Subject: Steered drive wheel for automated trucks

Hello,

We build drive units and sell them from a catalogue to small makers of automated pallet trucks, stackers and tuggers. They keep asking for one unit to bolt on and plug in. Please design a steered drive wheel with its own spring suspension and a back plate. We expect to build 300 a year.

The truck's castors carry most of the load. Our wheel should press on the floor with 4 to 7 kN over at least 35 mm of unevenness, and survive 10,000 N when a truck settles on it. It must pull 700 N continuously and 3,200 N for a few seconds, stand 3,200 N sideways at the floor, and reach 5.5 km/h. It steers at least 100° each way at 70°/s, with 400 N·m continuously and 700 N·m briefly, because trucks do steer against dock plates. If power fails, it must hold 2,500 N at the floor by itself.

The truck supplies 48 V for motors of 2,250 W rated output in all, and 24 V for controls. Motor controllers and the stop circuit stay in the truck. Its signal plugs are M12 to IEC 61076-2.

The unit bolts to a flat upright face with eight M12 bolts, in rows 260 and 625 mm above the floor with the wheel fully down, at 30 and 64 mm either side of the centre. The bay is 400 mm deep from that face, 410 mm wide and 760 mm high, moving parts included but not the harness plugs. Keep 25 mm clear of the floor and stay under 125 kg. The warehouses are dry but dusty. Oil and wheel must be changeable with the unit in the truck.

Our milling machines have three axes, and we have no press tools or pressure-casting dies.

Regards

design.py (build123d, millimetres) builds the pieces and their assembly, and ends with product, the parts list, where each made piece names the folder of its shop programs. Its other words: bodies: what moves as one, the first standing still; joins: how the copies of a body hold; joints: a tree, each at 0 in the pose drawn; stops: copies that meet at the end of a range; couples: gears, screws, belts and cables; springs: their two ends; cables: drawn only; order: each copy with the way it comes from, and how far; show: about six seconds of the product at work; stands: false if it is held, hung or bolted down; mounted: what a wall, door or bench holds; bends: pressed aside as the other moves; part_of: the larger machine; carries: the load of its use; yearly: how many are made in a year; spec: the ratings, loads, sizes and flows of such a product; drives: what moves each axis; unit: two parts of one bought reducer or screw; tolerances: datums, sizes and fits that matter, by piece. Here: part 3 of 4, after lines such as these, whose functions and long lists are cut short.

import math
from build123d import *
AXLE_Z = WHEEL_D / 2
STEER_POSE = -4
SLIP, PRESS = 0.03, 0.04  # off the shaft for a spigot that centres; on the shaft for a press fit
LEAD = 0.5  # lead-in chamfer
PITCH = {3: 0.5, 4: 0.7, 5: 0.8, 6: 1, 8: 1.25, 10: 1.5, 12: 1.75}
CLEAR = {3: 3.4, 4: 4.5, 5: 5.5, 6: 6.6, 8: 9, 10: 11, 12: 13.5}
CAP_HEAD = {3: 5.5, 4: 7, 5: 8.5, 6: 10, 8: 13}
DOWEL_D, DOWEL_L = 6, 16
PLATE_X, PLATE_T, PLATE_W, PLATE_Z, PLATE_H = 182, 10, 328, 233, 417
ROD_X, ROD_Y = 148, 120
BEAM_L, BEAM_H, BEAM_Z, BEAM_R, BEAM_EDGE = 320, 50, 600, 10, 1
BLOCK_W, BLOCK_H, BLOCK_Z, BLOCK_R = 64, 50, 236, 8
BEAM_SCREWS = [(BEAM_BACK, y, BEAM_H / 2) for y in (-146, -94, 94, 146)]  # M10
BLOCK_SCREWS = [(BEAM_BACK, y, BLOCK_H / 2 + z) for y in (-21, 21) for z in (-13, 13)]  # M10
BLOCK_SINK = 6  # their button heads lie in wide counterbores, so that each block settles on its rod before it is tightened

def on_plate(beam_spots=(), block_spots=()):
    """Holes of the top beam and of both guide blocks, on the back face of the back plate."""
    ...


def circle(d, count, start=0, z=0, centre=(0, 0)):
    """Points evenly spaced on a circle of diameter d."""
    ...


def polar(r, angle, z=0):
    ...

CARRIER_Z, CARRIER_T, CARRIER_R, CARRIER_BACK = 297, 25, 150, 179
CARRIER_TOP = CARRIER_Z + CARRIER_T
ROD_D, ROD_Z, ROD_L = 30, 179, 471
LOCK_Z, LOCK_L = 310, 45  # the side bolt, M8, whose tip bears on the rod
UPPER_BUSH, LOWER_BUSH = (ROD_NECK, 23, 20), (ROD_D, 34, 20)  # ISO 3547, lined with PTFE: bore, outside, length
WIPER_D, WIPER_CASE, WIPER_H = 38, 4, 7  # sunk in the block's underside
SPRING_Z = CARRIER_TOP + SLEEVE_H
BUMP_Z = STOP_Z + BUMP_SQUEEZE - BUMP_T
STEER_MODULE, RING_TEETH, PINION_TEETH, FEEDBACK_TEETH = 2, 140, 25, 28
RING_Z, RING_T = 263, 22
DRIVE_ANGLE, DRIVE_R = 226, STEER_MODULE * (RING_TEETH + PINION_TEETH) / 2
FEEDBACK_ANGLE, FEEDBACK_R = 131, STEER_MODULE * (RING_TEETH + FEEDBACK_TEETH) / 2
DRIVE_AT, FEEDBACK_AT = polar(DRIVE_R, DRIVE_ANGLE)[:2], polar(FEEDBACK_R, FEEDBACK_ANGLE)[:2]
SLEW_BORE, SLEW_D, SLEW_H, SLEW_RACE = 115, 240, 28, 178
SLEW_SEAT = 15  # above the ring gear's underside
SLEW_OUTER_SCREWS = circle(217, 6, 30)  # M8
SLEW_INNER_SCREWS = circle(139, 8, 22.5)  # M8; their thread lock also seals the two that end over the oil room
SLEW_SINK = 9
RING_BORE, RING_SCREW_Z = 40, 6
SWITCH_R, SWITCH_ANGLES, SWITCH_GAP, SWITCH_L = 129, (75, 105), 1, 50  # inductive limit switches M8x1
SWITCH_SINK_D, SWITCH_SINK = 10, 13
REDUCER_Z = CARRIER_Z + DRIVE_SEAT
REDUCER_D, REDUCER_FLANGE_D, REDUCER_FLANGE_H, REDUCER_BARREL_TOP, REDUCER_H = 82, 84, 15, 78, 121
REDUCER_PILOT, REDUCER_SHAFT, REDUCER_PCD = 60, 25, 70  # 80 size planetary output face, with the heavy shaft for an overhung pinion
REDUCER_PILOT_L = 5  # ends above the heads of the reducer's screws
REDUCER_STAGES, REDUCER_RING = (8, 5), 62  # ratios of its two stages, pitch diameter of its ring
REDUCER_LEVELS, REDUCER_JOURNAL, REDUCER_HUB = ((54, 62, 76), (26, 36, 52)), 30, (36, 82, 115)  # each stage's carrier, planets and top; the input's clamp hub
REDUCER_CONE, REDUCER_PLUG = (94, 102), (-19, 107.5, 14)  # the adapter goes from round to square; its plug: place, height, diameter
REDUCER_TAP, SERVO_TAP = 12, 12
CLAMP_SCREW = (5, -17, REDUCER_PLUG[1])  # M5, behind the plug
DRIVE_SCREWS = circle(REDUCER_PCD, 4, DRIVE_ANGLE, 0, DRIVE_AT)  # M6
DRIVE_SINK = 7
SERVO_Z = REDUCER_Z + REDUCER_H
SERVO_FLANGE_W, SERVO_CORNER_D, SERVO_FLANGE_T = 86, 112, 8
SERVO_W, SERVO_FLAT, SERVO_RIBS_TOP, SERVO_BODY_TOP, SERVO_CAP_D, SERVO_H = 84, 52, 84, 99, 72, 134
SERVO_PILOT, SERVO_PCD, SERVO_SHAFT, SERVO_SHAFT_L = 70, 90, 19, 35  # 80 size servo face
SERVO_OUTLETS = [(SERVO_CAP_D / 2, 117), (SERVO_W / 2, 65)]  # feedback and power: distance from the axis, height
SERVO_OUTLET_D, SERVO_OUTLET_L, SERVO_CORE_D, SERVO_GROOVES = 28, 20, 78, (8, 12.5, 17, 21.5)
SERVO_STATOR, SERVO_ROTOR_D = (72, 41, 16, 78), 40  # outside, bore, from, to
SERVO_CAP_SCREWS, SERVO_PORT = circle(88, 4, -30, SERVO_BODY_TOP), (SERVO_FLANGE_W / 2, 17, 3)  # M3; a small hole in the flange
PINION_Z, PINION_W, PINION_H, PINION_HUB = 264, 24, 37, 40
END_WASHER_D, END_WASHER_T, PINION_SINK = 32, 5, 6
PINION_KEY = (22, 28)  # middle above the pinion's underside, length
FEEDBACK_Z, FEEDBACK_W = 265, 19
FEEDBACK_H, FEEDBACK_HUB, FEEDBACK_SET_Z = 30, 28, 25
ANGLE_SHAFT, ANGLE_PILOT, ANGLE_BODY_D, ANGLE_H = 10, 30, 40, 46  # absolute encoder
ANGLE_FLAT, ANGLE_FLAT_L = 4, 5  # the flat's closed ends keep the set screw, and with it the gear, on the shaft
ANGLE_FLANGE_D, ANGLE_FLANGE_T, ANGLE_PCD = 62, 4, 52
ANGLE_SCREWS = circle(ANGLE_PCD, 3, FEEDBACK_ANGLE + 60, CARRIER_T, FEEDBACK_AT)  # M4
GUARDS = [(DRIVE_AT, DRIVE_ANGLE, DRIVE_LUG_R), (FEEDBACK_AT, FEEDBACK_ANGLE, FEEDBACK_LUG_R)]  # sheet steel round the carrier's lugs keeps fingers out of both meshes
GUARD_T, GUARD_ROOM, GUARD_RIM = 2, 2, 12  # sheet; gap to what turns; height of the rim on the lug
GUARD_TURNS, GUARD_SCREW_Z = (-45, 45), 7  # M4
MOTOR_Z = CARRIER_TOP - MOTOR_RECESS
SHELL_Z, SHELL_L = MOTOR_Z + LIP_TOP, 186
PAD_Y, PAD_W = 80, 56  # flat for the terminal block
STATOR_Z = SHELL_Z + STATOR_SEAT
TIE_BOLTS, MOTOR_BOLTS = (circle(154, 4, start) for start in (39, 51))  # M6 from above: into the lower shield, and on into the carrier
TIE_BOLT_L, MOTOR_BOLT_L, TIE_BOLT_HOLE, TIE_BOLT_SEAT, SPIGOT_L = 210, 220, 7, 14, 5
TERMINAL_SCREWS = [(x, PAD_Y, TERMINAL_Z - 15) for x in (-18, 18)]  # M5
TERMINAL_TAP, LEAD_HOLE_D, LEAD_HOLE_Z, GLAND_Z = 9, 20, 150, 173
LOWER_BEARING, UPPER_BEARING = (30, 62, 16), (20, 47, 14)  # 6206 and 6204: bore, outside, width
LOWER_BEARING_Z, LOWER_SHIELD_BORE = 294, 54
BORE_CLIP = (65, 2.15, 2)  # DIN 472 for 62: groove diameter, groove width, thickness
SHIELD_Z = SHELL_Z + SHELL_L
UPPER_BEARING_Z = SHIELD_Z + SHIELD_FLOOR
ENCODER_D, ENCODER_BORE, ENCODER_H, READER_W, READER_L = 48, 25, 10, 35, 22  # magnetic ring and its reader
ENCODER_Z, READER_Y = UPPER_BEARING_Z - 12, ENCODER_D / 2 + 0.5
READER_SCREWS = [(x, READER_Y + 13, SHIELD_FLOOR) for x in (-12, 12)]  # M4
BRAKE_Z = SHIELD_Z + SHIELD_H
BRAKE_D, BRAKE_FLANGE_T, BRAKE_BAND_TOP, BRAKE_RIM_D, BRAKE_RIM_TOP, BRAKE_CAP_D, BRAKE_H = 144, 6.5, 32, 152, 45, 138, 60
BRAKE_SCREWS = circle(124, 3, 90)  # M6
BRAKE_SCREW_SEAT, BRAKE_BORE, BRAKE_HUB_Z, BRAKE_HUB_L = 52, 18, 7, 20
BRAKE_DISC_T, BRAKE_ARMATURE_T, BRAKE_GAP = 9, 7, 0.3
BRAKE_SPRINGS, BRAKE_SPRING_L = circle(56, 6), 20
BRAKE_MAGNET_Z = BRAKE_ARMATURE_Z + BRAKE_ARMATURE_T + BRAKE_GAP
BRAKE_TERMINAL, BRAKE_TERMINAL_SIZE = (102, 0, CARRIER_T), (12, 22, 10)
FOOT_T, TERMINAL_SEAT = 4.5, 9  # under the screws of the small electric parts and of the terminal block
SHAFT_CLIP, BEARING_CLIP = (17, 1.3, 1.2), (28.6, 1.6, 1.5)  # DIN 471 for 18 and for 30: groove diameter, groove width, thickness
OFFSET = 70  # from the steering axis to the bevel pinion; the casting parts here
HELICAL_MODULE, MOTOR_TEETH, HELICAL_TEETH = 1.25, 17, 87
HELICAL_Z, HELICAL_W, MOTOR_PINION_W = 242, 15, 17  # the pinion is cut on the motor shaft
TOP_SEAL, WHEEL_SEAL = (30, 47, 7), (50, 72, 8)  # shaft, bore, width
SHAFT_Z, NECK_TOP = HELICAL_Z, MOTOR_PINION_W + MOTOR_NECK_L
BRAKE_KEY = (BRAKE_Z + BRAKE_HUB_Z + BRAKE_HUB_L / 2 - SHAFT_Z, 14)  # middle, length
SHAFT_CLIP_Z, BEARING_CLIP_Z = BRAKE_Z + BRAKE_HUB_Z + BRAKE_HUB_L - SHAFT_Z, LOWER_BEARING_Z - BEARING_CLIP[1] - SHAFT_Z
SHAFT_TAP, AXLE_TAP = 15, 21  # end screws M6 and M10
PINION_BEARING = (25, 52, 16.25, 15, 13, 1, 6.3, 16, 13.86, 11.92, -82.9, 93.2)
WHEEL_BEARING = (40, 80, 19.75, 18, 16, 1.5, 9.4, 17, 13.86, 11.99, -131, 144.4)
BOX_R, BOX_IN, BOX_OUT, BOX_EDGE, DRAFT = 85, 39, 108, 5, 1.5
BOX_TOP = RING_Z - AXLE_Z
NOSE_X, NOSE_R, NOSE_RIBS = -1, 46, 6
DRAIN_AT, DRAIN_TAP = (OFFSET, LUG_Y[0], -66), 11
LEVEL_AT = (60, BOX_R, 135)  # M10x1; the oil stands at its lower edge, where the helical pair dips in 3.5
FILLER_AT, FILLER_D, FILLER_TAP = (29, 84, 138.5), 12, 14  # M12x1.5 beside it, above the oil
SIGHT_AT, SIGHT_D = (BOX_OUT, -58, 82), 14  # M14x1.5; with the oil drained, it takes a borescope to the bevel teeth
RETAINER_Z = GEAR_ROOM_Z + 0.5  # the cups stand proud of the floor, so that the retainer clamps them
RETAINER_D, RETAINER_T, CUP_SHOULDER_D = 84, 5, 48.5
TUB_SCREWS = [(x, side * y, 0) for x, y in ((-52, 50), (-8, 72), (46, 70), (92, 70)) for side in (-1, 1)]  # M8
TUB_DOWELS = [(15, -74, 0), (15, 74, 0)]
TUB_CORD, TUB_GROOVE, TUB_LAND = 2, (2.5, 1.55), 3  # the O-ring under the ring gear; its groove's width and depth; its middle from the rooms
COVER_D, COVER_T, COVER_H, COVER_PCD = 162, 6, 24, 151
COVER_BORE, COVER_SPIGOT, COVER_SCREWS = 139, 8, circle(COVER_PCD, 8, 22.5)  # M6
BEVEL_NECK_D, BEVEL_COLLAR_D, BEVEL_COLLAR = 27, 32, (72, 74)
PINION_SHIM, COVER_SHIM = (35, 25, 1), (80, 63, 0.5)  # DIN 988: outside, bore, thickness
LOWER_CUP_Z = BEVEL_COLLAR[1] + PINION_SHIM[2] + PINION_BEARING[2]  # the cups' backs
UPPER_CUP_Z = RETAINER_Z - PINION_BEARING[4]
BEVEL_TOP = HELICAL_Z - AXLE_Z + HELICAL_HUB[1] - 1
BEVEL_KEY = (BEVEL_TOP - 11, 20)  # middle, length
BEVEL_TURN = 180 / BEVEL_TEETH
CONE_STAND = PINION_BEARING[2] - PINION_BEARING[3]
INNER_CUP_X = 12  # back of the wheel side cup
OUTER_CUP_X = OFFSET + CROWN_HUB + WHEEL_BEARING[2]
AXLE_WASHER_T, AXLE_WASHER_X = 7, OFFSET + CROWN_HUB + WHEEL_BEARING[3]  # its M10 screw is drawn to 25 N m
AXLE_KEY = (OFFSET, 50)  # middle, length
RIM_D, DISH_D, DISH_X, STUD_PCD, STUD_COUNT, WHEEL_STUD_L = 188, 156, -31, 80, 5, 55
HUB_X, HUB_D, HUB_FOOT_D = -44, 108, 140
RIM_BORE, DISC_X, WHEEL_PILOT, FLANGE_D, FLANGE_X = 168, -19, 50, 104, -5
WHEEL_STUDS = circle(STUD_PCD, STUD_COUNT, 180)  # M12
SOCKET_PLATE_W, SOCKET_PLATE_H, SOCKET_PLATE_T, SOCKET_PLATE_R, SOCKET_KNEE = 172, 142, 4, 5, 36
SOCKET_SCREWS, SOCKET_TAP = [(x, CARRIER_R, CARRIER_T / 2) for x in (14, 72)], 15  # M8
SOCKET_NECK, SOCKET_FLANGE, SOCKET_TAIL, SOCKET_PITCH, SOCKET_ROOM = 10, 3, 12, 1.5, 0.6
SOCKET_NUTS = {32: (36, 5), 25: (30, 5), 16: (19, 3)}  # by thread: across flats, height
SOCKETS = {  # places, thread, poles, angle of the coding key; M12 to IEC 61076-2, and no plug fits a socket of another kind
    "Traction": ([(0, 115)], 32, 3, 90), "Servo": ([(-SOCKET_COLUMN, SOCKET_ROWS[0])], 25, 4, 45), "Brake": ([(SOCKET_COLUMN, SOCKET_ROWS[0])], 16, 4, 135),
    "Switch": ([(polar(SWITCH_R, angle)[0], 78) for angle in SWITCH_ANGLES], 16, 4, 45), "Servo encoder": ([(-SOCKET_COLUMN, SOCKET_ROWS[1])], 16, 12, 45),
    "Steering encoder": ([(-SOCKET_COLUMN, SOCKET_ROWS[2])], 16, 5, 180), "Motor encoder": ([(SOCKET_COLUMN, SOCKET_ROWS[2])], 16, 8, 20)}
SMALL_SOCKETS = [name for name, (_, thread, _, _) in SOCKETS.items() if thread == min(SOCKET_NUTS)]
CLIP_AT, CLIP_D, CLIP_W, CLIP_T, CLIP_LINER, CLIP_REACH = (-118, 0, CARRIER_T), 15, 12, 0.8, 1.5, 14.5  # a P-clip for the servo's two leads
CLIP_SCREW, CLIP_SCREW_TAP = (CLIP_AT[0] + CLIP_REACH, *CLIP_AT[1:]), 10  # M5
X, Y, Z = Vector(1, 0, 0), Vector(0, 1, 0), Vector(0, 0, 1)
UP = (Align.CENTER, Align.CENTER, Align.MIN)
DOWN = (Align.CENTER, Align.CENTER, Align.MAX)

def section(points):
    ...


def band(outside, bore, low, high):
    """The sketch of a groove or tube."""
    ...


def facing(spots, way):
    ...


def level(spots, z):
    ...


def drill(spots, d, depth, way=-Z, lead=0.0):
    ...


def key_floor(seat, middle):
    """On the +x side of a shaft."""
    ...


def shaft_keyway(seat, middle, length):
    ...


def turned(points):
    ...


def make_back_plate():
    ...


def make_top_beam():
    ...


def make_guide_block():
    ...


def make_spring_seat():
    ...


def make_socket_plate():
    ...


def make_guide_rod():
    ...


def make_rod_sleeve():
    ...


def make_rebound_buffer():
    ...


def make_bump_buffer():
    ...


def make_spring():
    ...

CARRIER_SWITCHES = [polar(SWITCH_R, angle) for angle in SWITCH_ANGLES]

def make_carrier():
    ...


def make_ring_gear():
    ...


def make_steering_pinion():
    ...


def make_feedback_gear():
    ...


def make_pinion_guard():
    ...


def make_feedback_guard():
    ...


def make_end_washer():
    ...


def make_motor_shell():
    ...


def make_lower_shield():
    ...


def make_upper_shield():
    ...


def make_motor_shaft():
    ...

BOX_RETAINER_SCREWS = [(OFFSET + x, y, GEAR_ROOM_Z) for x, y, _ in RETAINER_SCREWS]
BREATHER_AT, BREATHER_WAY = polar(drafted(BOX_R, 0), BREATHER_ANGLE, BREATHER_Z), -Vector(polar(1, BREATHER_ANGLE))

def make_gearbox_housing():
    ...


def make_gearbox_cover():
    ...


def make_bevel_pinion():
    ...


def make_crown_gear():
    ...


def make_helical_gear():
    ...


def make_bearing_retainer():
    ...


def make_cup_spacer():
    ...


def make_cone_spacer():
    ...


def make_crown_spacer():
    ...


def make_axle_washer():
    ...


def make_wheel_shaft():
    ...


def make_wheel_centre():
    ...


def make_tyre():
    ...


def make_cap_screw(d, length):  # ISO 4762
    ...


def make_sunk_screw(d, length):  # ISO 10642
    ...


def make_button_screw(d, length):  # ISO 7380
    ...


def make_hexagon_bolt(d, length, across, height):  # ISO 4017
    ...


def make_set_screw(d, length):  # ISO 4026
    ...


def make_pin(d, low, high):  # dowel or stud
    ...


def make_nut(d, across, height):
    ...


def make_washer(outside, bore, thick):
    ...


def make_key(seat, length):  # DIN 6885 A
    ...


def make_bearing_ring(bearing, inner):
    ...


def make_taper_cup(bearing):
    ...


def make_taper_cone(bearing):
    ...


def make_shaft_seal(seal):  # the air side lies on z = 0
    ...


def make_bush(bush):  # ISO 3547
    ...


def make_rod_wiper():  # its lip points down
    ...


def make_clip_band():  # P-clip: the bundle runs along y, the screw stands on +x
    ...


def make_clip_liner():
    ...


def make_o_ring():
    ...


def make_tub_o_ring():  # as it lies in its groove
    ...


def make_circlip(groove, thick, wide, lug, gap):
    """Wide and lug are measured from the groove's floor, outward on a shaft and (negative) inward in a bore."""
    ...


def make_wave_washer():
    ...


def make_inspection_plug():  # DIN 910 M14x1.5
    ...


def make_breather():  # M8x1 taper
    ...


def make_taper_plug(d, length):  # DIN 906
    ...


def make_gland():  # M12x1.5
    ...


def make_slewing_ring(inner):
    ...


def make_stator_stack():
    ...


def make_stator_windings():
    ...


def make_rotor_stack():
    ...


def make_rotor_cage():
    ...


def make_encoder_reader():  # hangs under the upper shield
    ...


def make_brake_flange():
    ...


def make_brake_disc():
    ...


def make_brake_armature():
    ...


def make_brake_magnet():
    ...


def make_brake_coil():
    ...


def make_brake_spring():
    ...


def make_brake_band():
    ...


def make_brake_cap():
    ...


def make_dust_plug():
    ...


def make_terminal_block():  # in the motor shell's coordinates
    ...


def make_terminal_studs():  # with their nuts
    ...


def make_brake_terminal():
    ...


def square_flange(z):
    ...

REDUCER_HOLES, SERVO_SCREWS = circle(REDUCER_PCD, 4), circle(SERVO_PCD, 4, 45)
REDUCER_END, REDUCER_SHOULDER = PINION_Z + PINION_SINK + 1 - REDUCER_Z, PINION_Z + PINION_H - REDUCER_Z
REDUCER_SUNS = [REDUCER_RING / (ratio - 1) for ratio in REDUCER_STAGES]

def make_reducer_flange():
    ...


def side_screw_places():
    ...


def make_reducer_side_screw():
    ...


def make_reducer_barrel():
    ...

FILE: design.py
def make_reducer_adapter():
    across, height, plug = REDUCER_PLUG
    with BuildPart() as adapter:
        revolve(section([(0, REDUCER_BARREL_TOP), (REDUCER_D, REDUCER_BARREL_TOP), (REDUCER_D, REDUCER_CONE[0]), (SERVO_CORNER_D + 1, REDUCER_CONE[1]), (SERVO_CORNER_D + 1, REDUCER_H), (0, REDUCER_H)]), Axis.Z)
        extrude(square_flange(0), amount=REDUCER_H, mode=Mode.INTERSECT)
        drill([(0, 0, 0)], REDUCER_HUB[0] + 0.06, REDUCER_H, Z)
        drill([(0, 0, REDUCER_H)], SERVO_PILOT, REDUCER_H - REDUCER_CONE[1] + 2)
        drill(level(SERVO_SCREWS, REDUCER_H), 5, SERVO_TAP)
        drill([(SERVO_FLANGE_W / 2, across, height)], plug, SERVO_FLANGE_W / 2, -X)
    return adapter.part


def make_reducer_plug():
    return turned([(0, -2), (REDUCER_PLUG[2], -2), (REDUCER_PLUG[2], 0.5, LEAD), (0, 0.5)])


def planet_carrier(stage):
    foot, planets, top = REDUCER_LEVELS[stage]
    with Locations((0, 0, foot)):
        Cylinder(REDUCER_RING / 2 - 2, planets - foot - 1, align=UP)
    with Locations(*circle((REDUCER_RING + REDUCER_SUNS[stage]) / 2, 3, 0, top)):
        Cylinder((REDUCER_RING - REDUCER_SUNS[stage]) / 4 - 0.03, top - planets, align=DOWN)
        Cylinder(4, top - foot, align=DOWN)


def make_reducer_output():
    collar = -REDUCER_PILOT_L - 0.05
    with BuildPart() as output:
        revolve(section([(0, REDUCER_END), (REDUCER_SHAFT - SLIP / 2, REDUCER_END, LEAD), (REDUCER_SHAFT - SLIP / 2, REDUCER_SHOULDER), (REDUCER_JOURNAL + 5, REDUCER_SHOULDER), (REDUCER_JOURNAL + 5, collar),
                         (REDUCER_JOURNAL, collar), (REDUCER_JOURNAL, REDUCER_LEVELS[1][0]), (0, REDUCER_LEVELS[1][0])]), Axis.Z)
        planet_carrier(1)
        shaft_keyway(REDUCER_SHAFT, PINION_Z + PINION_KEY[0] - REDUCER_Z, PINION_KEY[1])
        drill([(0, 0, REDUCER_END)], 6, SHAFT_TAP, Z)
    return output.part


def make_reducer_stage():
    with BuildPart() as stage:
        revolve(band(REDUCER_SUNS[1], 0, REDUCER_LEVELS[1][1] - 0.95, REDUCER_LEVELS[0][0]), Axis.Z)
        planet_carrier(0)
    return stage.part


def make_reducer_input():  # the sun with its slit clamp hub
    hub, low, high = REDUCER_HUB
    with BuildPart() as sun:
        revolve(section([(0, REDUCER_LEVELS[0][1] - 0.95), (REDUCER_SUNS[0], REDUCER_LEVELS[0][1] - 0.95), (REDUCER_SUNS[0], low), (hub, low), (hub, REDUCER_CONE[1] - 1.95), (hub + 10, REDUCER_CONE[1] - 1.95),
                         (hub + 10, high), (SERVO_SHAFT, high, LEAD), (SERVO_SHAFT, REDUCER_H - SERVO_SHAFT_L - 1), (0, REDUCER_H - SERVO_SHAFT_L - 1)]), Axis.Z)
        with Locations((0, 0, high)):
            Box(1.5, hub, high - REDUCER_CONE[1] + 8, align=(Align.CENTER, Align.MAX, Align.MAX), mode=Mode.SUBTRACT)
        drill([CLAMP_SCREW], CAP_HEAD[5] + 1, hub, X)
        drill([CLAMP_SCREW], CLEAR[5], CLAMP_SCREW[0], -X)
        drill([CLAMP_SCREW], 5, hub, -X)
    return sun.part


def make_servo_flange():
    with BuildPart() as flange:
        extrude(square_flange(0), amount=SERVO_FLANGE_T)
        Cylinder((SERVO_PILOT - SLIP) / 2, 3, align=DOWN)
        drill([(0, 0, -3)], SERVO_SHAFT + 1.06, SERVO_H, Z)
        drill(SERVO_SCREWS, CLEAR[5], SERVO_FLANGE_T, Z)
        drill([SERVO_PORT], 4, 8, -X)
    return flange.part


def make_servo_body():
    with BuildPart() as body:
        with BuildSketch(Plane.XY.offset(SERVO_FLANGE_T)):
            Circle(SERVO_CORE_D / 2)
            RectangleRounded(SERVO_W, SERVO_FLAT, 1.5)
            RectangleRounded(SERVO_FLAT, SERVO_W, 1.5)
        extrude(amount=SERVO_BODY_TOP - SERVO_FLANGE_T)
        with Locations(*[Rot(0, 0, turn) for turn in range(0, 360, 90)]):
            with Locations(*[(SERVO_W / 2, side * y, SERVO_RIBS_TOP) for y in SERVO_GROOVES for side in (-1, 1)]):
                Box(4, 2, SERVO_RIBS_TOP, align=DOWN, mode=Mode.SUBTRACT)
            with Locations(*[(SERVO_W / 2, 0, z) for z in (SERVO_RIBS_TOP + 0.5, SERVO_BODY_TOP - 6)]):
                Box(1.4, SERVO_FLAT, 1, mode=Mode.SUBTRACT)
        drill([(0, 0, 0)], SERVO_STATOR[0], SERVO_RIBS_TOP, Z)
        drill([(0, 0, 0)], SERVO_SHAFT - 3.94, SERVO_H, Z)
        drill(SERVO_CAP_SCREWS, 3, 8)
    return body.part


def make_servo_cap():
    return turned([(SERVO_CAP_D - 5, SERVO_BODY_TOP), (SERVO_CAP_D, SERVO_BODY_TOP), (SERVO_CAP_D, SERVO_H, 1), (0, SERVO_H), (0, SERVO_H - 2.5), (SERVO_CAP_D - 5, SERVO_H - 2.5)])


def make_servo_outlet():  # an elbow; its cable leaves at the side
    with BuildPart() as outlet:
        Box(SERVO_OUTLET_D + 2, SERVO_OUTLET_D + 2, 4, align=UP)
        revolve(section([(0, 4), (SERVO_OUTLET_D, 4), (SERVO_OUTLET_D, SERVO_OUTLET_L - 4, 1), (SERVO_OUTLET_D - 6, SERVO_OUTLET_L, 1), (0, SERVO_OUTLET_L)]), Axis.Z)
    return outlet.part


def make_servo_stator():
    outside, bore, low, high = SERVO_STATOR
    return turned([(bore, low, 3), (outside, low, 3), (outside, high, 3), (bore, high, 3)])


def make_servo_rotor():  # with the encoder's disc
    _, _, low, high = SERVO_STATOR
    return turned([(0, -SERVO_SHAFT_L), (SERVO_SHAFT, -SERVO_SHAFT_L, LEAD), (SERVO_SHAFT, -3), (SERVO_SHAFT + 1, -3), (SERVO_SHAFT + 1, SERVO_FLANGE_T + 0.05), (28, SERVO_FLANGE_T + 0.05), (28, low + 6),
                   (SERVO_ROTOR_D, low + 6), (SERVO_ROTOR_D, high - 6), (24, high - 6), (24, SERVO_RIBS_TOP - 0.05), (SERVO_SHAFT - 4, SERVO_RIBS_TOP - 0.05), (SERVO_SHAFT - 4, SERVO_BODY_TOP + 10),
                   (44, SERVO_BODY_TOP + 10), (44, SERVO_BODY_TOP + 12), (0, SERVO_BODY_TOP + 12)])


def make_angle_encoder():
    with BuildPart() as case:
        revolve(section([(ANGLE_SHAFT + 0.04, -CARRIER_T), (ANGLE_PILOT - SLIP, -CARRIER_T, LEAD), (ANGLE_PILOT - SLIP, 0), (ANGLE_FLANGE_D, 0, LEAD), (ANGLE_FLANGE_D, ANGLE_FLANGE_T, LEAD), (ANGLE_BODY_D, ANGLE_FLANGE_T),
                         (ANGLE_BODY_D, ANGLE_H, 2), (0, ANGLE_H), (0, 8.05), (22, 8.05), (22, 1.95), (ANGLE_SHAFT + 0.04, 1.95)]), Axis.Z)
        drill([(x - FEEDBACK_AT[0], y - FEEDBACK_AT[1], 0) for x, y, _ in ANGLE_SCREWS], CLEAR[4], ANGLE_FLANGE_T, Z)
    return case.part


def make_angle_shaft():
    end = FEEDBACK_Z + 1 - CARRIER_TOP
    with BuildPart() as shaft:
        revolve(section([(0, end), (ANGLE_SHAFT - SLIP / 2, end, LEAD), (ANGLE_SHAFT - SLIP / 2, 2), (20, 2), (20, 8), (0, 8)]), Axis.Z)
        with Locations((ANGLE_FLAT, 0, FEEDBACK_Z + FEEDBACK_SET_Z - CARRIER_TOP)):
            Box(ANGLE_SHAFT, ANGLE_SHAFT, ANGLE_FLAT_L, align=(Align.MIN, Align.CENTER, Align.CENTER), mode=Mode.SUBTRACT)
    return shaft.part


def make_limit_switch():
    return turned([(0, 0), (8, 0, LEAD), (8, SWITCH_L - 5), (7, SWITCH_L - 5), (7, SWITCH_L, 1), (0, SWITCH_L)])


def make_socket_shell(thread):  # rear mounted; the plug comes from +z
    bore, flange = thread - 4, thread + 4
    return turned([(bore, -SOCKET_TAIL), (thread - 1, -SOCKET_TAIL), (thread - 1, -SOCKET_FLANGE), (flange, -SOCKET_FLANGE), (flange, 0), (thread, 0), (thread, SOCKET_NECK, LEAD), (bore, SOCKET_NECK)])


def make_socket_insert(thread, poles, key):  # with its coding keyway; screw terminals in its back take the lead
    core, top = 0.7 * (thread - 4), SOCKET_NECK - LEAD
    with BuildPart() as insert:
        revolve(section([(0, -SOCKET_TAIL), (thread - 4, -SOCKET_TAIL), (thread - 4, 1), (core, 1), (core, top), (0, top)]), Axis.Z)
        drill(circle(0.6 * core, poles, 0, top), 0.9 * core / (poles + 1), 8)
        drill([polar(core / 2, key, top)], 1, 8)
    return insert.part


def meshed(angle, turn, teeth, other):
    """How far a gear is turned to mesh with one that stands at turn and sees it at angle."""
    return angle + 180 - (0.5 - (angle - turn) * teeth / 360) * 360 / other


# ================================================================ Places
FLIP = Rot(180, 0, 0)
SIDES = [Pos(ROD_X, side * ROD_Y, 0) for side in (-1, 1)]
OUTWARD = [SIDES[0], SIDES[1] * Rot(0, 0, 180)]  # with -y toward the carrier's edge
PLATE = Plane((PLATE_X, 0, PLATE_Z), x_dir=Y, z_dir=X).location
PANEL = Plane((0, CARRIER_R + SOCKET_PLATE_T, CARRIER_Z), x_dir=X, z_dir=-Y).location
CARRIER, SHELL, SHIELD, BRAKE = (Pos(0, 0, z) for z in (CARRIER_Z, SHELL_Z, SHIELD_Z, BRAKE_Z))
LEG = Rot(0, 0, STEER_POSE)
RING, SLEW, BOX = (LEG * Pos(0, 0, z) for z in (RING_Z, RING_Z + SLEW_SEAT, AXLE_Z))
AXLE = BOX * Plane((0, 0, 0), x_dir=Z, z_dir=X).location
BEVEL = BOX * Pos(OFFSET, 0, 0) * Rot(0, 0, BEVEL_TURN)
ROTOR = LEG * Rot(0, 0, meshed(180, BEVEL_TURN, HELICAL_TEETH, MOTOR_TEETH))
REDUCER, SERVO = (Pos(*DRIVE_AT, z) * Rot(0, 0, DRIVE_ANGLE) for z in (REDUCER_Z, SERVO_Z))
PINION = Pos(*DRIVE_AT, 0) * Rot(0, 0, meshed(DRIVE_ANGLE, STEER_POSE, RING_TEETH, PINION_TEETH))
FEEDBACK = Pos(*FEEDBACK_AT, 0) * Rot(0, 0, meshed(FEEDBACK_ANGLE, STEER_POSE, RING_TEETH, FEEDBACK_TEETH))
OUTLETS = [SERVO * Plane((0, -r, z), x_dir=X, z_dir=-Y).location for r, z in SERVO_OUTLETS]
SOCKET_PLACES = {name: [PANEL * Pos(*spot, SOCKET_PLATE_T) * FLIP for spot in spots] for name, (spots, *_) in SOCKETS.items()}
GUARD_PLACES = [CARRIER * Pos(*at, 0) * Rot(0, 0, angle) for at, angle, _ in GUARDS]
GUARD_SCREWS = [place * Plane(polar(lug + GUARD_T, turn, GUARD_SCREW_Z), z_dir=polar(1, turn)).location for place, (_, _, lug) in zip(GUARD_PLACES, GUARDS) for turn in GUARD_TURNS]
CLIP = CARRIER * Pos(*CLIP_AT)
BUNDLE = CLIP * Pos(0, 0, CLIP_D / 2 + CLIP_LINER + CLIP_T)


def up(z):
    return Pos(0, 0, z)


if __name__ == "__main__":
    block, spring_seat, rod, sleeve, spring = make_guide_block(), make_spring_seat(), make_guide_rod(), make_rod_sleeve(), make_spring()
    upper_bush, lower_bush, wiper, lock_bolt = make_bush(UPPER_BUSH), make_bush(LOWER_BUSH), make_rod_wiper(), make_hexagon_bolt(8, LOCK_L, 13, 5.3)
    rebound_buffer, bump_buffer, end_washer = make_rebound_buffer(), make_bump_buffer(), make_end_washer()
    m4x12, m5x16, m6x16, m8x16, m8x20, m8x30 = (make_cap_screw(*size) for size in ((4, 12), (5, 16), (6, 16), (8, 16), (8, 20), (8, 30)))
    tie_bolt, motor_bolt, brake_screw = (make_cap_screw(6, length) for length in (TIE_BOLT_L, MOTOR_BOLT_L, 65))
    sunk_m6x16, sunk_m10x25, button_m6x16, button_m10x20, taper_plug = make_sunk_screw(6, 16), make_sunk_screw(10, 25), make_button_screw(6, 16), make_button_screw(10, 20), make_taper_plug(10, 8)
    dowel, stud, wheel_washer, wheel_nut = make_pin(DOWEL_D, 0, DOWEL_L), make_pin(12, -WHEEL_STUD_L, 0), make_washer(24, 13, 2.5), make_nut(12, 18, 10.8)
    pinion_cup, pinion_cone, wheel_cup, wheel_cone = (make(size) for size in (PINION_BEARING, WHEEL_BEARING) for make in (make_taper_cup, make_taper_cone))
    switch, switch_nut, brake_spring = make_limit_switch(), make_nut(8, 13, 4), make_brake_spring()
    side_screw, cap_screw, guard_screw, outlet = make_reducer_side_screw(), make_cap_screw(3, 6), make_cap_screw(4, 10), make_servo_outlet()
    shells, socket_nuts = {thread: make_socket_shell(thread) for thread in SOCKET_NUTS}, {thread: up(SOCKET_PLATE_T) * make_nut(thread, *size) for thread, size in SOCKET_NUTS.items()}
    inserts = {name: make_socket_insert(*size) for name, (_, *size) in SOCKETS.items()}
    pinion_races, wheel_races = [BEVEL * up(LOWER_CUP_Z) * FLIP, BEVEL * up(UPPER_CUP_Z)], [AXLE * up(INNER_CUP_X), AXLE * up(OUTER_CUP_X) * FLIP]
    assembly = Compound(children=[
        PLATE * make_back_plate(),  # Back plate-1
        Location((ROD_X, 0, BEAM_Z)) * make_top_beam(),  # Top beam-1
        *[side * up(BLOCK_Z) * block for side in SIDES],  # Guide block
        *[side * up(BEAM_Z) * spring_seat for side in SIDES],  # Spring seat
        *[side * up(BEAM_Z + BEAM_H - UPPER_BUSH[2]) * upper_bush for side in SIDES],  # Upper bush
        *[side * up(BLOCK_Z + WIPER_H) * lower_bush for side in SIDES],  # Lower bush
        *[side * up(BLOCK_Z) * wiper for side in SIDES],  # Rod wiper
        *[PLATE * Pos(*spot) * sunk_m10x25 for spot in on_plate(BEAM_SCREWS)],  # Beam screw
        *[PLATE * Pos(*spot) * up(-BLOCK_SINK) * button_m10x20 for spot in on_plate(block_spots=BLOCK_SCREWS)],  # Block screw
        *[side * up(SPRING_Z) * spring for side in SIDES],  # Spring

        CARRIER * make_carrier(),  # Carrier-1
        *[side * up(CARRIER_TOP) * sleeve for side in OUTWARD],  # Rod sleeve
        *[side * up(ROD_Z) * rod for side in OUTWARD],  # Guide rod
        *[side * Pos(0, -(ROD_D + PRESS) / 2 - LOCK_L, LOCK_Z) * Rot(90, 0, 0) * lock_bolt for side in OUTWARD],  # Rod lock bolt
        *[side * up(BLOCK_Z + BLOCK_H) * rebound_buffer for side in SIDES],  # Rebound buffer
        *[side * up(BUMP_Z) * bump_buffer for side in SIDES],  # Bump buffer
        PANEL * make_socket_plate(),  # Socket plate-1
        *[PANEL * Pos(x, z, 0) * FLIP * m8x16 for x, _, z in SOCKET_SCREWS],  # Socket plate screw
        *[place * shells[32] for place in SOCKET_PLACES["Traction"]],  # Traction socket shell
        *[place * inserts["Traction"] for place in SOCKET_PLACES["Traction"]],  # Traction socket insert
        *[place * shells[25] for place in SOCKET_PLACES["Servo"]],  # Servo socket shell
        *[place * inserts["Servo"] for place in SOCKET_PLACES["Servo"]],  # Servo socket insert
        *[place * shells[16] for place in SOCKET_PLACES["Brake"]],  # Brake socket shell
        *[place * inserts["Brake"] for place in SOCKET_PLACES["Brake"]],  # Brake socket insert
        *[place * shells[16] for place in SOCKET_PLACES["Switch"]],  # Switch socket shell
        *[place * inserts["Switch"] for place in SOCKET_PLACES["Switch"]],  # Switch socket insert
        *[place * shells[16] for place in SOCKET_PLACES["Servo encoder"]],  # Servo encoder socket shell
        *[place * inserts["Servo encoder"] for place in SOCKET_PLACES["Servo encoder"]],  # Servo encoder socket insert
        *[place * shells[16] for place in SOCKET_PLACES["Steering encoder"]],  # Steering encoder socket shell
        *[place * inserts["Steering encoder"] for place in SOCKET_PLACES["Steering encoder"]],  # Steering encoder socket insert
        *[place * shells[16] for place in SOCKET_PLACES["Motor encoder"]],  # Motor encoder socket shell
        *[place * inserts["Motor encoder"] for place in SOCKET_PLACES["Motor encoder"]],  # Motor encoder socket insert
        *[place * socket_nuts[32] for place in SOCKET_PLACES["Traction"]],  # Traction socket nut
        *[place * socket_nuts[25] for place in SOCKET_PLACES["Servo"]],  # Servo socket nut
        *[place * socket_nuts[16] for name in SMALL_SOCKETS for place in SOCKET_PLACES[name]],  # Socket nut
        CLIP * make_clip_band(),  # Cable clip-1
        BUNDLE * Rot(90, 0, 0) * up(-CLIP_W / 2 - 1) * make_clip_liner(),  # Cable clip liner-1
        CARRIER * Pos(*CLIP_SCREW) * up(2 * CLIP_T) * make_cap_screw(5, 10),  # Cable clip screw-1
        up(RING_Z + SLEW_SEAT) * make_slewing_ring(False),  # Slewing bearing outer ring-1
        *[Pos(*spot) * m8x30 for spot in level(SLEW_OUTER_SCREWS, CARRIER_TOP)],  # Carrier screw
        *[Pos(*spot) * switch for spot in level(CARRIER_SWITCHES, RING_Z + RING_T + SWITCH_GAP)],  # Limit switch
        *[Pos(*spot) * switch_nut for spot in level(CARRIER_SWITCHES, CARRIER_TOP)],  # Switch nut
        CARRIER * Pos(*BRAKE_TERMINAL) * make_brake_terminal(),  # Brake terminal-1
        CARRIER * Pos(*BRAKE_TERMINAL) * up(FOOT_T) * m4x12,  # Brake terminal screw-1

        up(MOTOR_Z) * make_lower_shield(),  # Lower shield-1
        SHELL * make_motor_shell(),  # Motor shell-1
        SHIELD * make_upper_shield(),  # Upper shield-1
        *[SHIELD * Pos(*spot) * tie_bolt for spot in level(TIE_BOLTS, TIE_BOLT_SEAT)],  # Tie bolt

        *[SHIELD * Pos(*spot) * motor_bolt for spot in level(MOTOR_BOLTS, TIE_BOLT_SEAT)],  # Motor bolt
        up(STATOR_Z) * make_stator_stack(),  # Stator stack-1
        up(STATOR_Z) * make_stator_windings(),  # Stator windings-1
        up(LOWER_BEARING_Z) * make_bearing_ring(LOWER_BEARING, False),  # Lower bearing outer ring-1
        up(LOWER_BEARING_Z - BORE_CLIP[2]) * make_circlip(BORE_CLIP[0], BORE_CLIP[2], -5.5, -7.3, 8.1),  # Bore circlip-1
        up(UPPER_BEARING_Z) * make_bearing_ring(UPPER_BEARING, False),  # Upper bearing outer ring-1
        up(UPPER_BEARING_Z + UPPER_BEARING[2]) * make_wave_washer(),  # Wave washer-1
        up(UPPER_BEARING_Z) * make_encoder_reader(),  # Motor encoder reader-1
        *[SHIELD * Pos(*spot) * up(-FOOT_T) * FLIP * m4x12 for spot in READER_SCREWS],  # Reader screw
        SHELL * make_terminal_block(),  # Terminal block-1
        SHELL * make_terminal_studs(),  # Terminal studs-1
        *[SHELL * place * up(TERMINAL_SEAT) * m5x16 for place in facing(TERMINAL_SCREWS, Y)],  # Terminal screw
        SHELL * Pos(0, PAD_Y, GLAND_Z) * Rot(-90, 0, 0) * make_gland(),  # Cable gland-1
        BRAKE * make_brake_flange(),  # Brake flange-1
        BRAKE * make_brake_armature(),  # Brake armature-1
        BRAKE * make_brake_magnet(),  # Brake magnet-1
        BRAKE * make_brake_coil(),  # Brake coil-1
        *[BRAKE * Pos(*spot) * brake_spring for spot in level(BRAKE_SPRINGS, BRAKE_MAGNET_Z - BRAKE_GAP)],  # Brake spring
        BRAKE * make_brake_band(),  # Brake dust band-1
        BRAKE * make_brake_cap(),  # Brake cap-1
        *[BRAKE * Pos(*spot) * brake_screw for spot in level(BRAKE_SCREWS, BRAKE_SCREW_SEAT)],  # Brake screw
        BRAKE * up(BRAKE_H) * make_dust_plug(),  # Dust plug-1

        ROTOR * up(SHAFT_Z) * make_motor_shaft(),  # Motor shaft-1
        ROTOR * up(STATOR_Z) * make_rotor_stack(),  # Rotor stack-1
        ROTOR * up(STATOR_Z) * make_rotor_cage(),  # Rotor cage-1
        ROTOR * up(LOWER_BEARING_Z) * make_bearing_ring(LOWER_BEARING, True),  # Lower bearing inner ring-1
        ROTOR * up(UPPER_BEARING_Z) * make_bearing_ring(UPPER_BEARING, True),  # Upper bearing inner ring-1
        ROTOR * up(ENCODER_Z) * make_washer(ENCODER_D, ENCODER_BORE, ENCODER_H),  # Motor encoder ring-1
        ROTOR * up(LOWER_BEARING_Z - BEARING_CLIP[2]) * make_circlip(BEARING_CLIP[0], BEARING_CLIP[2], 3.5, 5, 4.2),  # Bearing circlip-1
        ROTOR * BRAKE * make_brake_disc(),  # Brake disc-1
        ROTOR * key_floor(BRAKE_BORE, SHAFT_Z + BRAKE_KEY[0]) * make_key(BRAKE_BORE, BRAKE_KEY[1]),  # Brake key-1
        ROTOR * up(SHAFT_Z + SHAFT_CLIP_Z) * make_circlip(SHAFT_CLIP[0], SHAFT_CLIP[2], 2.2, 3.9, 3.6),  # Shaft circlip-1

        REDUCER * make_reducer_flange(),  # Reducer flange-1
        REDUCER * make_reducer_barrel(),  # Reducer barrel-1
        *[REDUCER * place * side_screw for place in side_screw_places()],  # Reducer side screw
        REDUCER * make_reducer_adapter(),  # Reducer adapter-1
        REDUCER * Pos(SERVO_FLANGE_W / 2, *REDUCER_PLUG[:2]) * Rot(0, 90, 0) * make_reducer_plug(),  # Reducer plug-1
        REDUCER * make_reducer_input(),  # Reducer input-1
        REDUCER * Pos(*CLAMP_SCREW) * Rot(0, 90, 0) * m5x16,  # Clamp screw-1
        REDUCER * make_reducer_stage(),  # Reducer stage-1
        PINION * up(REDUCER_Z) * make_reducer_output(),  # Reducer output-1
        *[CARRIER * Pos(*spot) * FLIP * m6x16 for spot in level(DRIVE_SCREWS, DRIVE_SINK)],  # Reducer screw
        SERVO * make_servo_flange(),  # Servo flange-1
        SERVO * make_servo_body(),  # Servo body-1
        SERVO * make_servo_cap(),  # Servo cap-1
        *[SERVO * Pos(*spot) * cap_screw for spot in SERVO_CAP_SCREWS],  # Servo cap screw
        OUTLETS[0] * outlet,  # Servo feedback outlet-1
        OUTLETS[1] * outlet,  # Servo power outlet-1
        SERVO * make_servo_stator(),  # Servo stator-1
        SERVO * make_servo_rotor(),  # Servo rotor-1
        *[SERVO * Pos(*spot) * m5x16 for spot in level(SERVO_SCREWS, SERVO_FLANGE_T)],  # Servo screw
        PINION * up(PINION_Z) * make_steering_pinion(),  # Steering pinion-1
        PINION * key_floor(REDUCER_SHAFT, PINION_Z + PINION_KEY[0]) * make_key(REDUCER_SHAFT, PINION_KEY[1]),  # Steering pinion key-1
        PINION * up(PINION_Z + PINION_SINK) * FLIP * end_washer,  # End washer-1
        PINION * up(PINION_Z + PINION_SINK - END_WASHER_T) * FLIP * sunk_m6x16,  # End screw-1
        Location((*FEEDBACK_AT, CARRIER_TOP)) * make_angle_encoder(),  # Steering encoder-1
        *[CARRIER * Pos(*spot) * up(ANGLE_FLANGE_T) * m4x12 for spot in ANGLE_SCREWS],  # Steering encoder screw
        FEEDBACK * up(CARRIER_TOP) * make_angle_shaft(),  # Steering encoder shaft-1
        FEEDBACK * up(FEEDBACK_Z) * make_feedback_gear(),  # Feedback gear-1
        FEEDBACK * Pos(FEEDBACK_HUB / 2, 0, FEEDBACK_Z + FEEDBACK_SET_Z) * Rot(0, 90, 0) * make_set_screw(4, 10),  # Feedback set screw-1
        GUARD_PLACES[0] * make_pinion_guard(),  # Pinion guard-1
        GUARD_PLACES[1] * make_feedback_guard(),  # Feedback guard-1
        *[place * guard_screw for place in GUARD_SCREWS],  # Guard screw

        RING * make_ring_gear(),  # Ring gear-1
        SLEW * make_slewing_ring(True),  # Slewing bearing inner ring-1
        *[SLEW * Pos(*spot) * m8x30 for spot in level(SLEW_INNER_SCREWS, SLEW_H - SLEW_SINK)],  # Slewing screw
        *[RING * Pos(*spot) * m8x20 for spot in level(TUB_SCREWS, RING_SCREW_Z)],  # Ring gear screw
        *[RING * Pos(*spot) * dowel for spot in level(TUB_DOWELS, -DOWEL_L / 2)],  # Ring gear dowel
        RING * up(RING_T) * FLIP * make_shaft_seal(TOP_SEAL),  # Motor seal-1
        BOX * make_gearbox_housing(),  # Gearbox housing-1
        AXLE * up(BOX_OUT) * make_gearbox_cover(),  # Gearbox cover-1
        AXLE * up(BOX_OUT - COVER_SPIGOT / 2) * make_o_ring(),  # Cover O-ring-1
        *[AXLE * Pos(*spot) * button_m6x16 for spot in level(COVER_SCREWS, BOX_OUT + COVER_T)],  # Cover screw
        AXLE * up(OUTER_CUP_X) * make_washer(COVER_SHIM[0] - 0.2, *COVER_SHIM[1:]),  # Cover shim-1
        *[place * wheel_cup for place in wheel_races],  # Wheel bearing cup
        AXLE * up(NOSE_X) * make_shaft_seal(WHEEL_SEAL),  # Wheel seal-1
        *[place * pinion_cup for place in pinion_races],  # Pinion bearing cup
        BEVEL * up(LOWER_CUP_Z) * make_cup_spacer(),  # Cup spacer-1
        BOX * Pos(OFFSET, 0, RETAINER_Z) * make_bearing_retainer(),  # Bearing retainer-1
        *[BOX * Pos(*spot) * sunk_m6x16 for spot in level(BOX_RETAINER_SCREWS, RETAINER_Z + RETAINER_T)],  # Retainer screw
        BOX * up(BOX_TOP - TUB_GROOVE[1] + TUB_CORD / 2) * make_tub_o_ring(),  # Top O-ring-1
        BOX * Pos(*SIGHT_AT) * Rot(0, 90, 0) * make_washer(18, 14.2, 1.5),  # Sealing ring-1
        BOX * Pos(*SIGHT_AT) * Rot(0, 90, 0) * up(1.5) * make_inspection_plug(),  # Inspection plug-1
        BOX * Pos(*FILLER_AT) * Rot(-90, 0, 0) * up(-LEAD) * make_taper_plug(FILLER_D, 10),  # Filler plug-1
        BOX * Pos(*DRAIN_AT) * Rot(90, 0, 0) * taper_plug,  # Drain plug-1
        BOX * Pos(*LEVEL_AT) * Rot(-90, 0, 0) * up(-LEAD) * taper_plug,  # Level plug-1
        BOX * Plane(BREATHER_AT, x_dir=BREATHER_WAY.cross(Z), z_dir=-BREATHER_WAY).location * make_breather(),  # Breather-1

        BEVEL * make_bevel_pinion(),  # Bevel pinion-1
        BEVEL * up(BEVEL_COLLAR[1]) * make_washer(PINION_SHIM[0], PINION_SHIM[1] + 0.06, PINION_SHIM[2]),  # Pinion shim-1
        *[place * pinion_cone for place in pinion_races],  # Pinion bearing cone
        BEVEL * up(LOWER_CUP_Z - CONE_STAND) * make_cone_spacer(),  # Cone spacer-1
        BEVEL * key_floor(PINION_BEARING[0], BEVEL_KEY[0]) * make_key(PINION_BEARING[0], BEVEL_KEY[1]),  # Helical gear key-1
        BEVEL * up(HELICAL_Z - AXLE_Z) * make_helical_gear(),  # Helical gear-1
        BEVEL * up(BEVEL_TOP + 1) * end_washer,  # End washer-2
        BEVEL * up(BEVEL_TOP + 1 + END_WASHER_T) * sunk_m6x16,  # End screw-2

        AXLE * up(DISH_X) * make_wheel_shaft(),  # Wheel shaft-1
        *[place * wheel_cone for place in wheel_races],  # Wheel bearing cone
        AXLE * up(INNER_CUP_X + WHEEL_BEARING[2]) * make_crown_spacer(),  # Crown spacer-1
        AXLE * key_floor(WHEEL_BEARING[0], AXLE_KEY[0]) * make_key(WHEEL_BEARING[0], AXLE_KEY[1]),  # Crown gear key-1
        AXLE * up(OFFSET) * make_crown_gear(),  # Crown gear-1
        AXLE * up(AXLE_WASHER_X) * make_axle_washer(),  # Axle washer-1
        AXLE * up(AXLE_WASHER_X + AXLE_WASHER_T) * sunk_m10x25,  # Axle screw-1
        AXLE * make_wheel_centre(),  # Wheel centre-1
        AXLE * make_tyre(),  # Tyre-1
        *[AXLE * Pos(*spot) * stud for spot in level(WHEEL_STUDS, FLANGE_X - 1)],  # Wheel stud
        *[AXLE * Pos(*spot) * FLIP * wheel_washer for spot in level(WHEEL_STUDS, HUB_X)],  # Wheel washer
        *[AXLE * Pos(*spot) * FLIP * wheel_nut for spot in level(WHEEL_STUDS, HUB_X - 2.5)],  # Wheel nut
    ])


# ================================================================ Product
def made(name, material, finish, **more):
    return {name: {"folder": name.lower().replace(" ", "_"), "material": material, "finish": finish, **more}}


def bought(name, what, material=None, finish=None, grams=None, **more):
    return {name: {key: value for key, value in {"bought": what, "material": material, "finish": finish, "grams": grams, **more}.items() if value is not None}}


def threads(spots, d, way, male=False, pitch=None):
    return [{"male": male, "d": d, "pitch": pitch or PITCH[d], "from": list(spot), "to": list(Vector(spot) + way)} for spot in spots]


def copies(*names):
    """Copies by name; a number after a name asks for so many."""
    counts = [count if isinstance(count, int) else 1 for count in [*names[1:], 1]]
    return [f"{name}-{k + 1}" for name, count in zip(names, counts) if isinstance(name, str) for k in range(count)]


def put(names, way=None, travel=60, **more):
    return {"put": names, **({"from": list(way), "travel": travel} if way else {}), **more}


def heading(place, way):
    return (place * Pos(way)).position - place.position


def cable(d, points, first, last, finish="black rubber"):
    """On the carrier, in one sweep through points."""
    way = [Vector(point) for point in points]
    inner = [(way[k + 1] - way[k]).normalized() + (way[k] - way[k - 1]).normalized() for k in range(1, len(way) - 1)]
    return {"d": d, "finish": finish, "through": [["carrier", list(point), list(Vector(to).normalized())] for point, to in zip(way, [first, *inner, last])]}


def lead(d, points, socket, straight, across=0):
    """On the carrier, round corners with bends of four diameters; the last corner lies straight behind the socket."""
    way = [Vector(point) for point in points] + [(socket * Pos(across, 0, -SOCKET_TAIL - back)).position for back in (straight, 0)]
    runs = [(b - a).normalized() for a, b in zip(way, way[1:])]
    through = [(way[0], runs[0])]
    for corner, before, after in zip(way[1:], runs, runs[1:]):
        half = math.radians(before.get_angle(after)) / 2
        leg, rise = 4 * d * math.tan(half), 4 * d / math.cos(half) - 4 * d
        through += [(corner - leg * before, before), (corner + rise * (after - before).normalized(), (before + after).normalized()), (corner + leg * after, after)]
    return {"d": d, "finish": "black rubber", "through": [["carrier", list(point), list(run)] for point, run in [*through, (way[-1], runs[-1])]]}


PLATE_STEEL, GEAR_STEEL, ALLOY_STEEL = "structural steel S355", "case-hardening steel 16MnCr5", "alloy steel 42CrMo4"  # the last is bought quenched and tempered
SLEW_NAME = "sealed four-point slewing bearing 115 x 240 x 28"
MOTOR_NAME = "frameless induction motor 48 V 1.5 kW 3000 rpm, 135 x 100, with thermistor"
BRAKE_NAME = "spring-applied brake 16 N m, 24 V 30 W, bore 18, with flange and dust band"
REDUCER_NAME = "planetary reducer 40:1, size 80, 160 N m peak, 25 mm shaft in taper roller bearings for 8 kN"
SERVO_NAME = "servo motor 48 V 750 W 2.39 N m 3000 rpm, 80 flange, with encoder"
ENCODER_NAME = "magnetic ring encoder 5 V, 64 pulses, bore 25"
ANGLE_NAME = "absolute multi-turn encoder 24 V, CANopen, 10 mm shaft"
TERMINAL_NAME = "feed-through terminal block, three M6 studs, 160 A"
PINION_BEARING_NAME, WHEEL_BEARING_NAME = "taper roller bearing 30205, 25 x 52 x 16.25", "taper roller bearing 30208, 40 x 80 x 19.75"
SOCKET_NAMES = {"Traction": ("power socket M32, 3 poles, 60 V, 150 A peak", 38), "Servo": ("power socket M25, 4 poles, 60 V, 60 A peak", 30), "Brake": ("M12 socket, T-coded, 4 poles, 12 A", 17),
                "Switch": ("M12 socket, A-coded, 4 poles, 4 A", 17), "Servo encoder": ("M12 socket, A-coded, 12 poles, 1.5 A", 17), "Steering encoder": ("M12 socket, B-coded, 5 poles, 4 A", 17),
                "Motor encoder": ("M12 socket, A-coded, 8 poles, 2 A", 17)}
CLIP_NAME = "cable clamp DIN 3016-1 form D1, 15 x 12, with rubber sleeve"
PIECES = [
    made("Back plate", PLATE_STEEL, "black paint"), made("Top beam", PLATE_STEEL, "black paint"), made("Guide block", PLATE_STEEL, "black paint"), made("Socket plate", PLATE_STEEL, "black paint"),
    made("Spring seat", "steel C45", "blackened steel"), made("Spring", "spring steel", "#8a877c steel"),
    made("Carrier", PLATE_STEEL, "black paint", threads=threads(level(CARRIER_SWITCHES, CARRIER_T), 8, (SWITCH_SINK - CARRIER_T) * Z, pitch=1)), made("Rod sleeve", PLATE_STEEL, "black paint"), made("Guide rod", ALLOY_STEEL, "chrome"),
    made("Rebound buffer", "TPU", "black plastic"), made("Bump buffer", "TPU", "black plastic"),
    made("Lower shield", "aluminium A356", "aluminium"), made("Motor shell", "aluminium 6063-T6", "aluminium"), made("Upper shield", "aluminium A356", "black paint"),
    made("Motor shaft", GEAR_STEEL, "steel"),
    made("Ring gear", ALLOY_STEEL, "blackened steel"), made("Steering pinion", GEAR_STEEL, "blackened steel"), made("Feedback gear", "steel C45", "blackened steel"), made("End washer", "steel C45", "blackened steel"),
    made("Pinion guard", PLATE_STEEL, "black paint"), made("Feedback guard", PLATE_STEEL, "black paint"),
    made("Gearbox housing", "cast iron", "#2a2b2b paint"), made("Gearbox cover", "cast iron", "#2a2b2b paint"), made("Bearing retainer", PLATE_STEEL, "steel"),
    made("Cup spacer", "steel C45", "steel"), made("Cone spacer", "steel C45", "steel"), made("Crown spacer", "steel C45", "steel"), made("Axle washer", "steel C45", "steel"),
    made("Bevel pinion", GEAR_STEEL, "steel"), made("Helical gear", GEAR_STEEL, "steel"), made("Crown gear", GEAR_STEEL, "steel"),
    made("Wheel shaft", ALLOY_STEEL, "steel", threads=threads(level(WHEEL_STUDS, DISC_X - DISH_X), 12, (FLANGE_X - DISC_X) * Z)), made("Wheel centre", "cast iron", "#9a9ea3 paint"),
    made("Tyre", "rubber PU", "#d2691e plastic"),
    *[bought(name, what, finish="blackened steel") for name, what in {
        "Beam screw": "ISO10642 M10x25", "Block screw": "ISO7380 M10x20, thread lock", "Socket plate screw": "ISO4762 M8x16", "Carrier screw": "ISO4762 M8x30", "Brake terminal screw": "ISO4762 M4x12",
        "Cable clip screw": "ISO4762 M5x10", "Reader screw": "ISO4762 M4x12, thread lock", "Terminal screw": "ISO4762 M5x16", "Brake screw": "ISO4762 M6x65",
        "Reducer screw": "ISO4762 M6x16", "Guard screw": "ISO4762 M4x10", "End screw": "ISO10642 M6x16, thread lock", "Steering encoder screw": "ISO4762 M4x12", "Feedback set screw": "ISO4026 M4x10, thread lock",
        "Slewing screw": "ISO4762 M8x30, thread lock", "Ring gear screw": "ISO4762 M8x20", "Cover screw": "ISO7380 M6x16", "Retainer screw": "ISO10642 M6x16, thread lock", "Axle screw": "ISO10642 M10x25, thread lock", "Clamp screw": "ISO4762 M5x16"}.items()],
    bought("Rod lock bolt", f"ISO4017 M8x{LOCK_L}, thread lock", finish="zinc steel"), bought("Servo screw", "ISO4762 M5x16", finish="zinc steel"), bought("Switch nut", "ISO4035 M8x1"),
    *[bought(name, f"motor through bolt M6 x {length}, socket head, 8.8", "bolt steel 23MnB4", "blackened steel", grams, threads=threads([(0, 0, -length)], 6, 24 * Z, True))
      for name, length, grams in (("Tie bolt", TIE_BOLT_L, 49), ("Motor bolt", MOTOR_BOLT_L, 51))],
    bought("Ring gear dowel", "ISO2338 6x16"), bought("Cable clip", CLIP_NAME, "zinc steel", "zinc steel", 6.6), bought("Cable clip liner", CLIP_NAME, "rubber", "black rubber", 1.6),
    *[bought(name, "wrapped composite bush {} x {} x {}".format(*size), "mild steel strip with sintered bronze and PTFE lining", "tin-plated steel", grams)
      for name, size, grams in (("Upper bush", UPPER_BUSH, 15), ("Lower bush", LOWER_BUSH, 30))],
    bought("Rod wiper", "rod wiper 30 x 38 x 4/7, NBR in a steel case", "rubber NBR", "black rubber", 5),
    bought("Wheel stud", f"ROD M12x{WHEEL_STUD_L}, thread lock", finish="#b9a060 steel"), bought("Wheel washer", "ISO7089 M12", finish="#b9a060 steel"), bought("Wheel nut", "ISO4032 M12", finish="#b9a060 steel"),
    *[bought(name, f"parallel key DIN6885 A {size}, steel C45", "steel C45", "bright steel", grams) for name, size, grams in (
        ("Brake key", "6 x 6 x 14", 3.6), ("Steering pinion key", "8 x 7 x 28", 11.5), ("Helical gear key", "8 x 7 x 20", 8), ("Crown gear key", "12 x 8 x 50", 36))],
    *[bought(f"Upper bearing {side} ring", "BEARING 6204") for side in ("outer", "inner")],
    *[bought(f"Lower bearing {side} ring", "deep groove ball bearing 6206-2RS, 30 x 62 x 16", "bearing steel 100Cr6", "ground steel", grams) for side, grams in (("outer", 135), ("inner", 65))],
    bought("Pinion bearing cup", PINION_BEARING_NAME, "bearing steel 100Cr6", "ground steel", 50), bought("Pinion bearing cone", PINION_BEARING_NAME, "bearing steel 100Cr6", "ground steel", 100),
    bought("Wheel bearing cup", WHEEL_BEARING_NAME, "bearing steel 100Cr6", "ground steel", 139), bought("Wheel bearing cone", WHEEL_BEARING_NAME, "bearing steel 100Cr6", "ground steel", 281),
    bought("Slewing bearing outer ring", SLEW_NAME, "bearing steel 100Cr6", "blackened steel", 3970, threads=threads(level(SLEW_OUTER_SCREWS, SLEW_H), 8, -SLEW_H * Z)),
    bought("Slewing bearing inner ring", SLEW_NAME, "bearing steel 100Cr6", "blackened steel", 2830),
    bought("Bore circlip", "bore circlip DIN 472 62 x 2, groove 65 x 2.15", "spring steel", "blackened spring steel", 12, flexible=True),
    bought("Bearing circlip", "shaft circlip DIN 471 30 x 1.5, groove 28.6 x 1.6", "spring steel", "blackened spring steel", 3.2, flexible=True),
    bought("Shaft circlip", "shaft circlip DIN 471 18 x 1.2, groove 17 x 1.3", "spring steel", "blackened spring steel", 1.1, flexible=True),
    bought("Wave washer", "wave spring washer for bearing 6204, 46.6 x 39.2 x 0.6, 90 N", "spring steel", "bright steel", 2.3, flexible=True),
    bought("Pinion shim", "shim ring 25 x 35 x 1, steel, DIN 988", "steel strip, cold rolled", "steel", 3.7), bought("Cover shim", "shim ring 63 x 80 x 0.5, steel, DIN 988", "steel strip, cold rolled", "steel", 7.4),
    bought("Motor seal", "rotary shaft seal 30 x 47 x 7, type AS, nbr", "rubber", "black rubber", 16), bought("Wheel seal", "rotary shaft seal 50 x 72 x 8, type AS, nbr", "rubber", "black rubber", 37),
    bought("Cover O-ring", "ORING 134x3"), bought("Cable gland", "GLAND M12"), bought("Dust plug", "sealing plug for a 40 mm hole", "rubber NBR", "black rubber", 5),
    bought("Sealing ring", "flat sealing ring DIN 7603 14 x 18 x 1.5, copper, for M14", "copper, annealed", "copper", 1.3),
    bought("Inspection plug", "screw plug DIN910 M14x1.5, steel", "mild steel S235", "blackened steel", 26, threads=threads([(0, 0, -2.25)], SIGHT_D, -9.75 * Z, True, 1.5)),
    bought("Filler plug", "taper screw plug DIN906 M12x1.5, steel, hexagon socket 6", "mild steel S235", "blackened steel", 7, threads=threads([(0, 0, 0)], FILLER_D, -10 * Z, True, 1.5)),
    *[bought(name, "taper screw plug DIN906 M10x1, steel, hexagon socket 5", "mild steel S235", "blackened steel", 3.9, threads=threads([(0, 0, 0)], 10, -8 * Z, True, 1)) for name in ("Drain plug", "Level plug")],
    bought("Breather", "gearbox breather M8x1 taper, brass, with baffle and filter", "brass", "brass", 11, threads=threads([(0, 0, 1)], 8, -8 * Z, True, 1)), bought("Top O-ring", "O-ring 158 x 2, NBR 70", "rubber NBR", "black rubber", 1.9),
    bought("Stator stack", MOTOR_NAME, "electrical steel M400-50A", "steel", 4900), bought("Stator windings", MOTOR_NAME, "copper", "copper", 2900),
    bought("Rotor stack", MOTOR_NAME, "electrical steel M400-50A", "steel", 2800), bought("Rotor cage", MOTOR_NAME, "aluminium", "aluminium", 310),
    bought("Motor encoder ring", ENCODER_NAME, "steel with magnetic rubber", "dark grey steel", 80), bought("Motor encoder reader", ENCODER_NAME, "PA6-GF30", "black plastic", 15),
    bought("Brake flange", BRAKE_NAME, "steel", "bright steel", 760), bought("Brake disc", BRAKE_NAME, "steel hub, aluminium disc with linings", "black linings", 270),
    bought("Brake armature", BRAKE_NAME, "steel", "grey steel", 750), bought("Brake magnet", BRAKE_NAME, "steel", "#26272a paint", 1850), bought("Brake coil", BRAKE_NAME, "copper", "copper", 550),
    bought("Brake spring", BRAKE_NAME, "spring steel", "steel", 3), bought("Brake dust band", BRAKE_NAME, "rubber NBR", "#3a3d42 rubber", 35), bought("Brake cap", BRAKE_NAME, "aluminium", "aluminium", 540),
    bought("Terminal block", TERMINAL_NAME, "bakelite", "black plastic", 40), bought("Terminal studs", TERMINAL_NAME, "brass", "brass", 36),
    bought("Brake terminal", "two-pole plug connector 24 V 5 A, with varistor", "PA6", "#a8322c plastic", 4),
    bought("Reducer flange", REDUCER_NAME, "aluminium", "aluminium", 420, threads=threads(REDUCER_HOLES, 6, REDUCER_TAP * Z)), bought("Reducer barrel", REDUCER_NAME, "steel", "#45484c paint", 1100),
    bought("Reducer side screw", REDUCER_NAME, "steel", "zinc steel", 1), bought("Reducer plug", REDUCER_NAME, "PA6", "grey plastic", 1),
    bought("Reducer adapter", REDUCER_NAME, "aluminium", "aluminium", 480, threads=threads(level(SERVO_SCREWS, REDUCER_H), 5, -SERVO_TAP * Z)),
    bought("Reducer input", REDUCER_NAME, "steel", "steel", 240, threads=threads([(-0.75, *CLAMP_SCREW[1:])], 5, -14 * X)), bought("Reducer stage", REDUCER_NAME, "steel", "steel", 350),
    bought("Reducer output", REDUCER_NAME, "steel", "steel", 560, threads=threads([(0, 0, REDUCER_END)], 6, SHAFT_TAP * Z)),
    bought("Servo flange", SERVO_NAME, "aluminium", "aluminium", 180), bought("Servo body", SERVO_NAME, "aluminium", "#26282a paint", 560, threads=threads(SERVO_CAP_SCREWS, 3, -8 * Z)), bought("Servo cap", SERVO_NAME, "aluminium", "#303233 paint", 70),
    bought("Servo cap screw", "ISO4762 M3x6", finish="zinc steel"), *[bought(f"Servo {name} outlet", SERVO_NAME, "zinc", "#80868a paint", 40) for name in ("feedback", "power")],
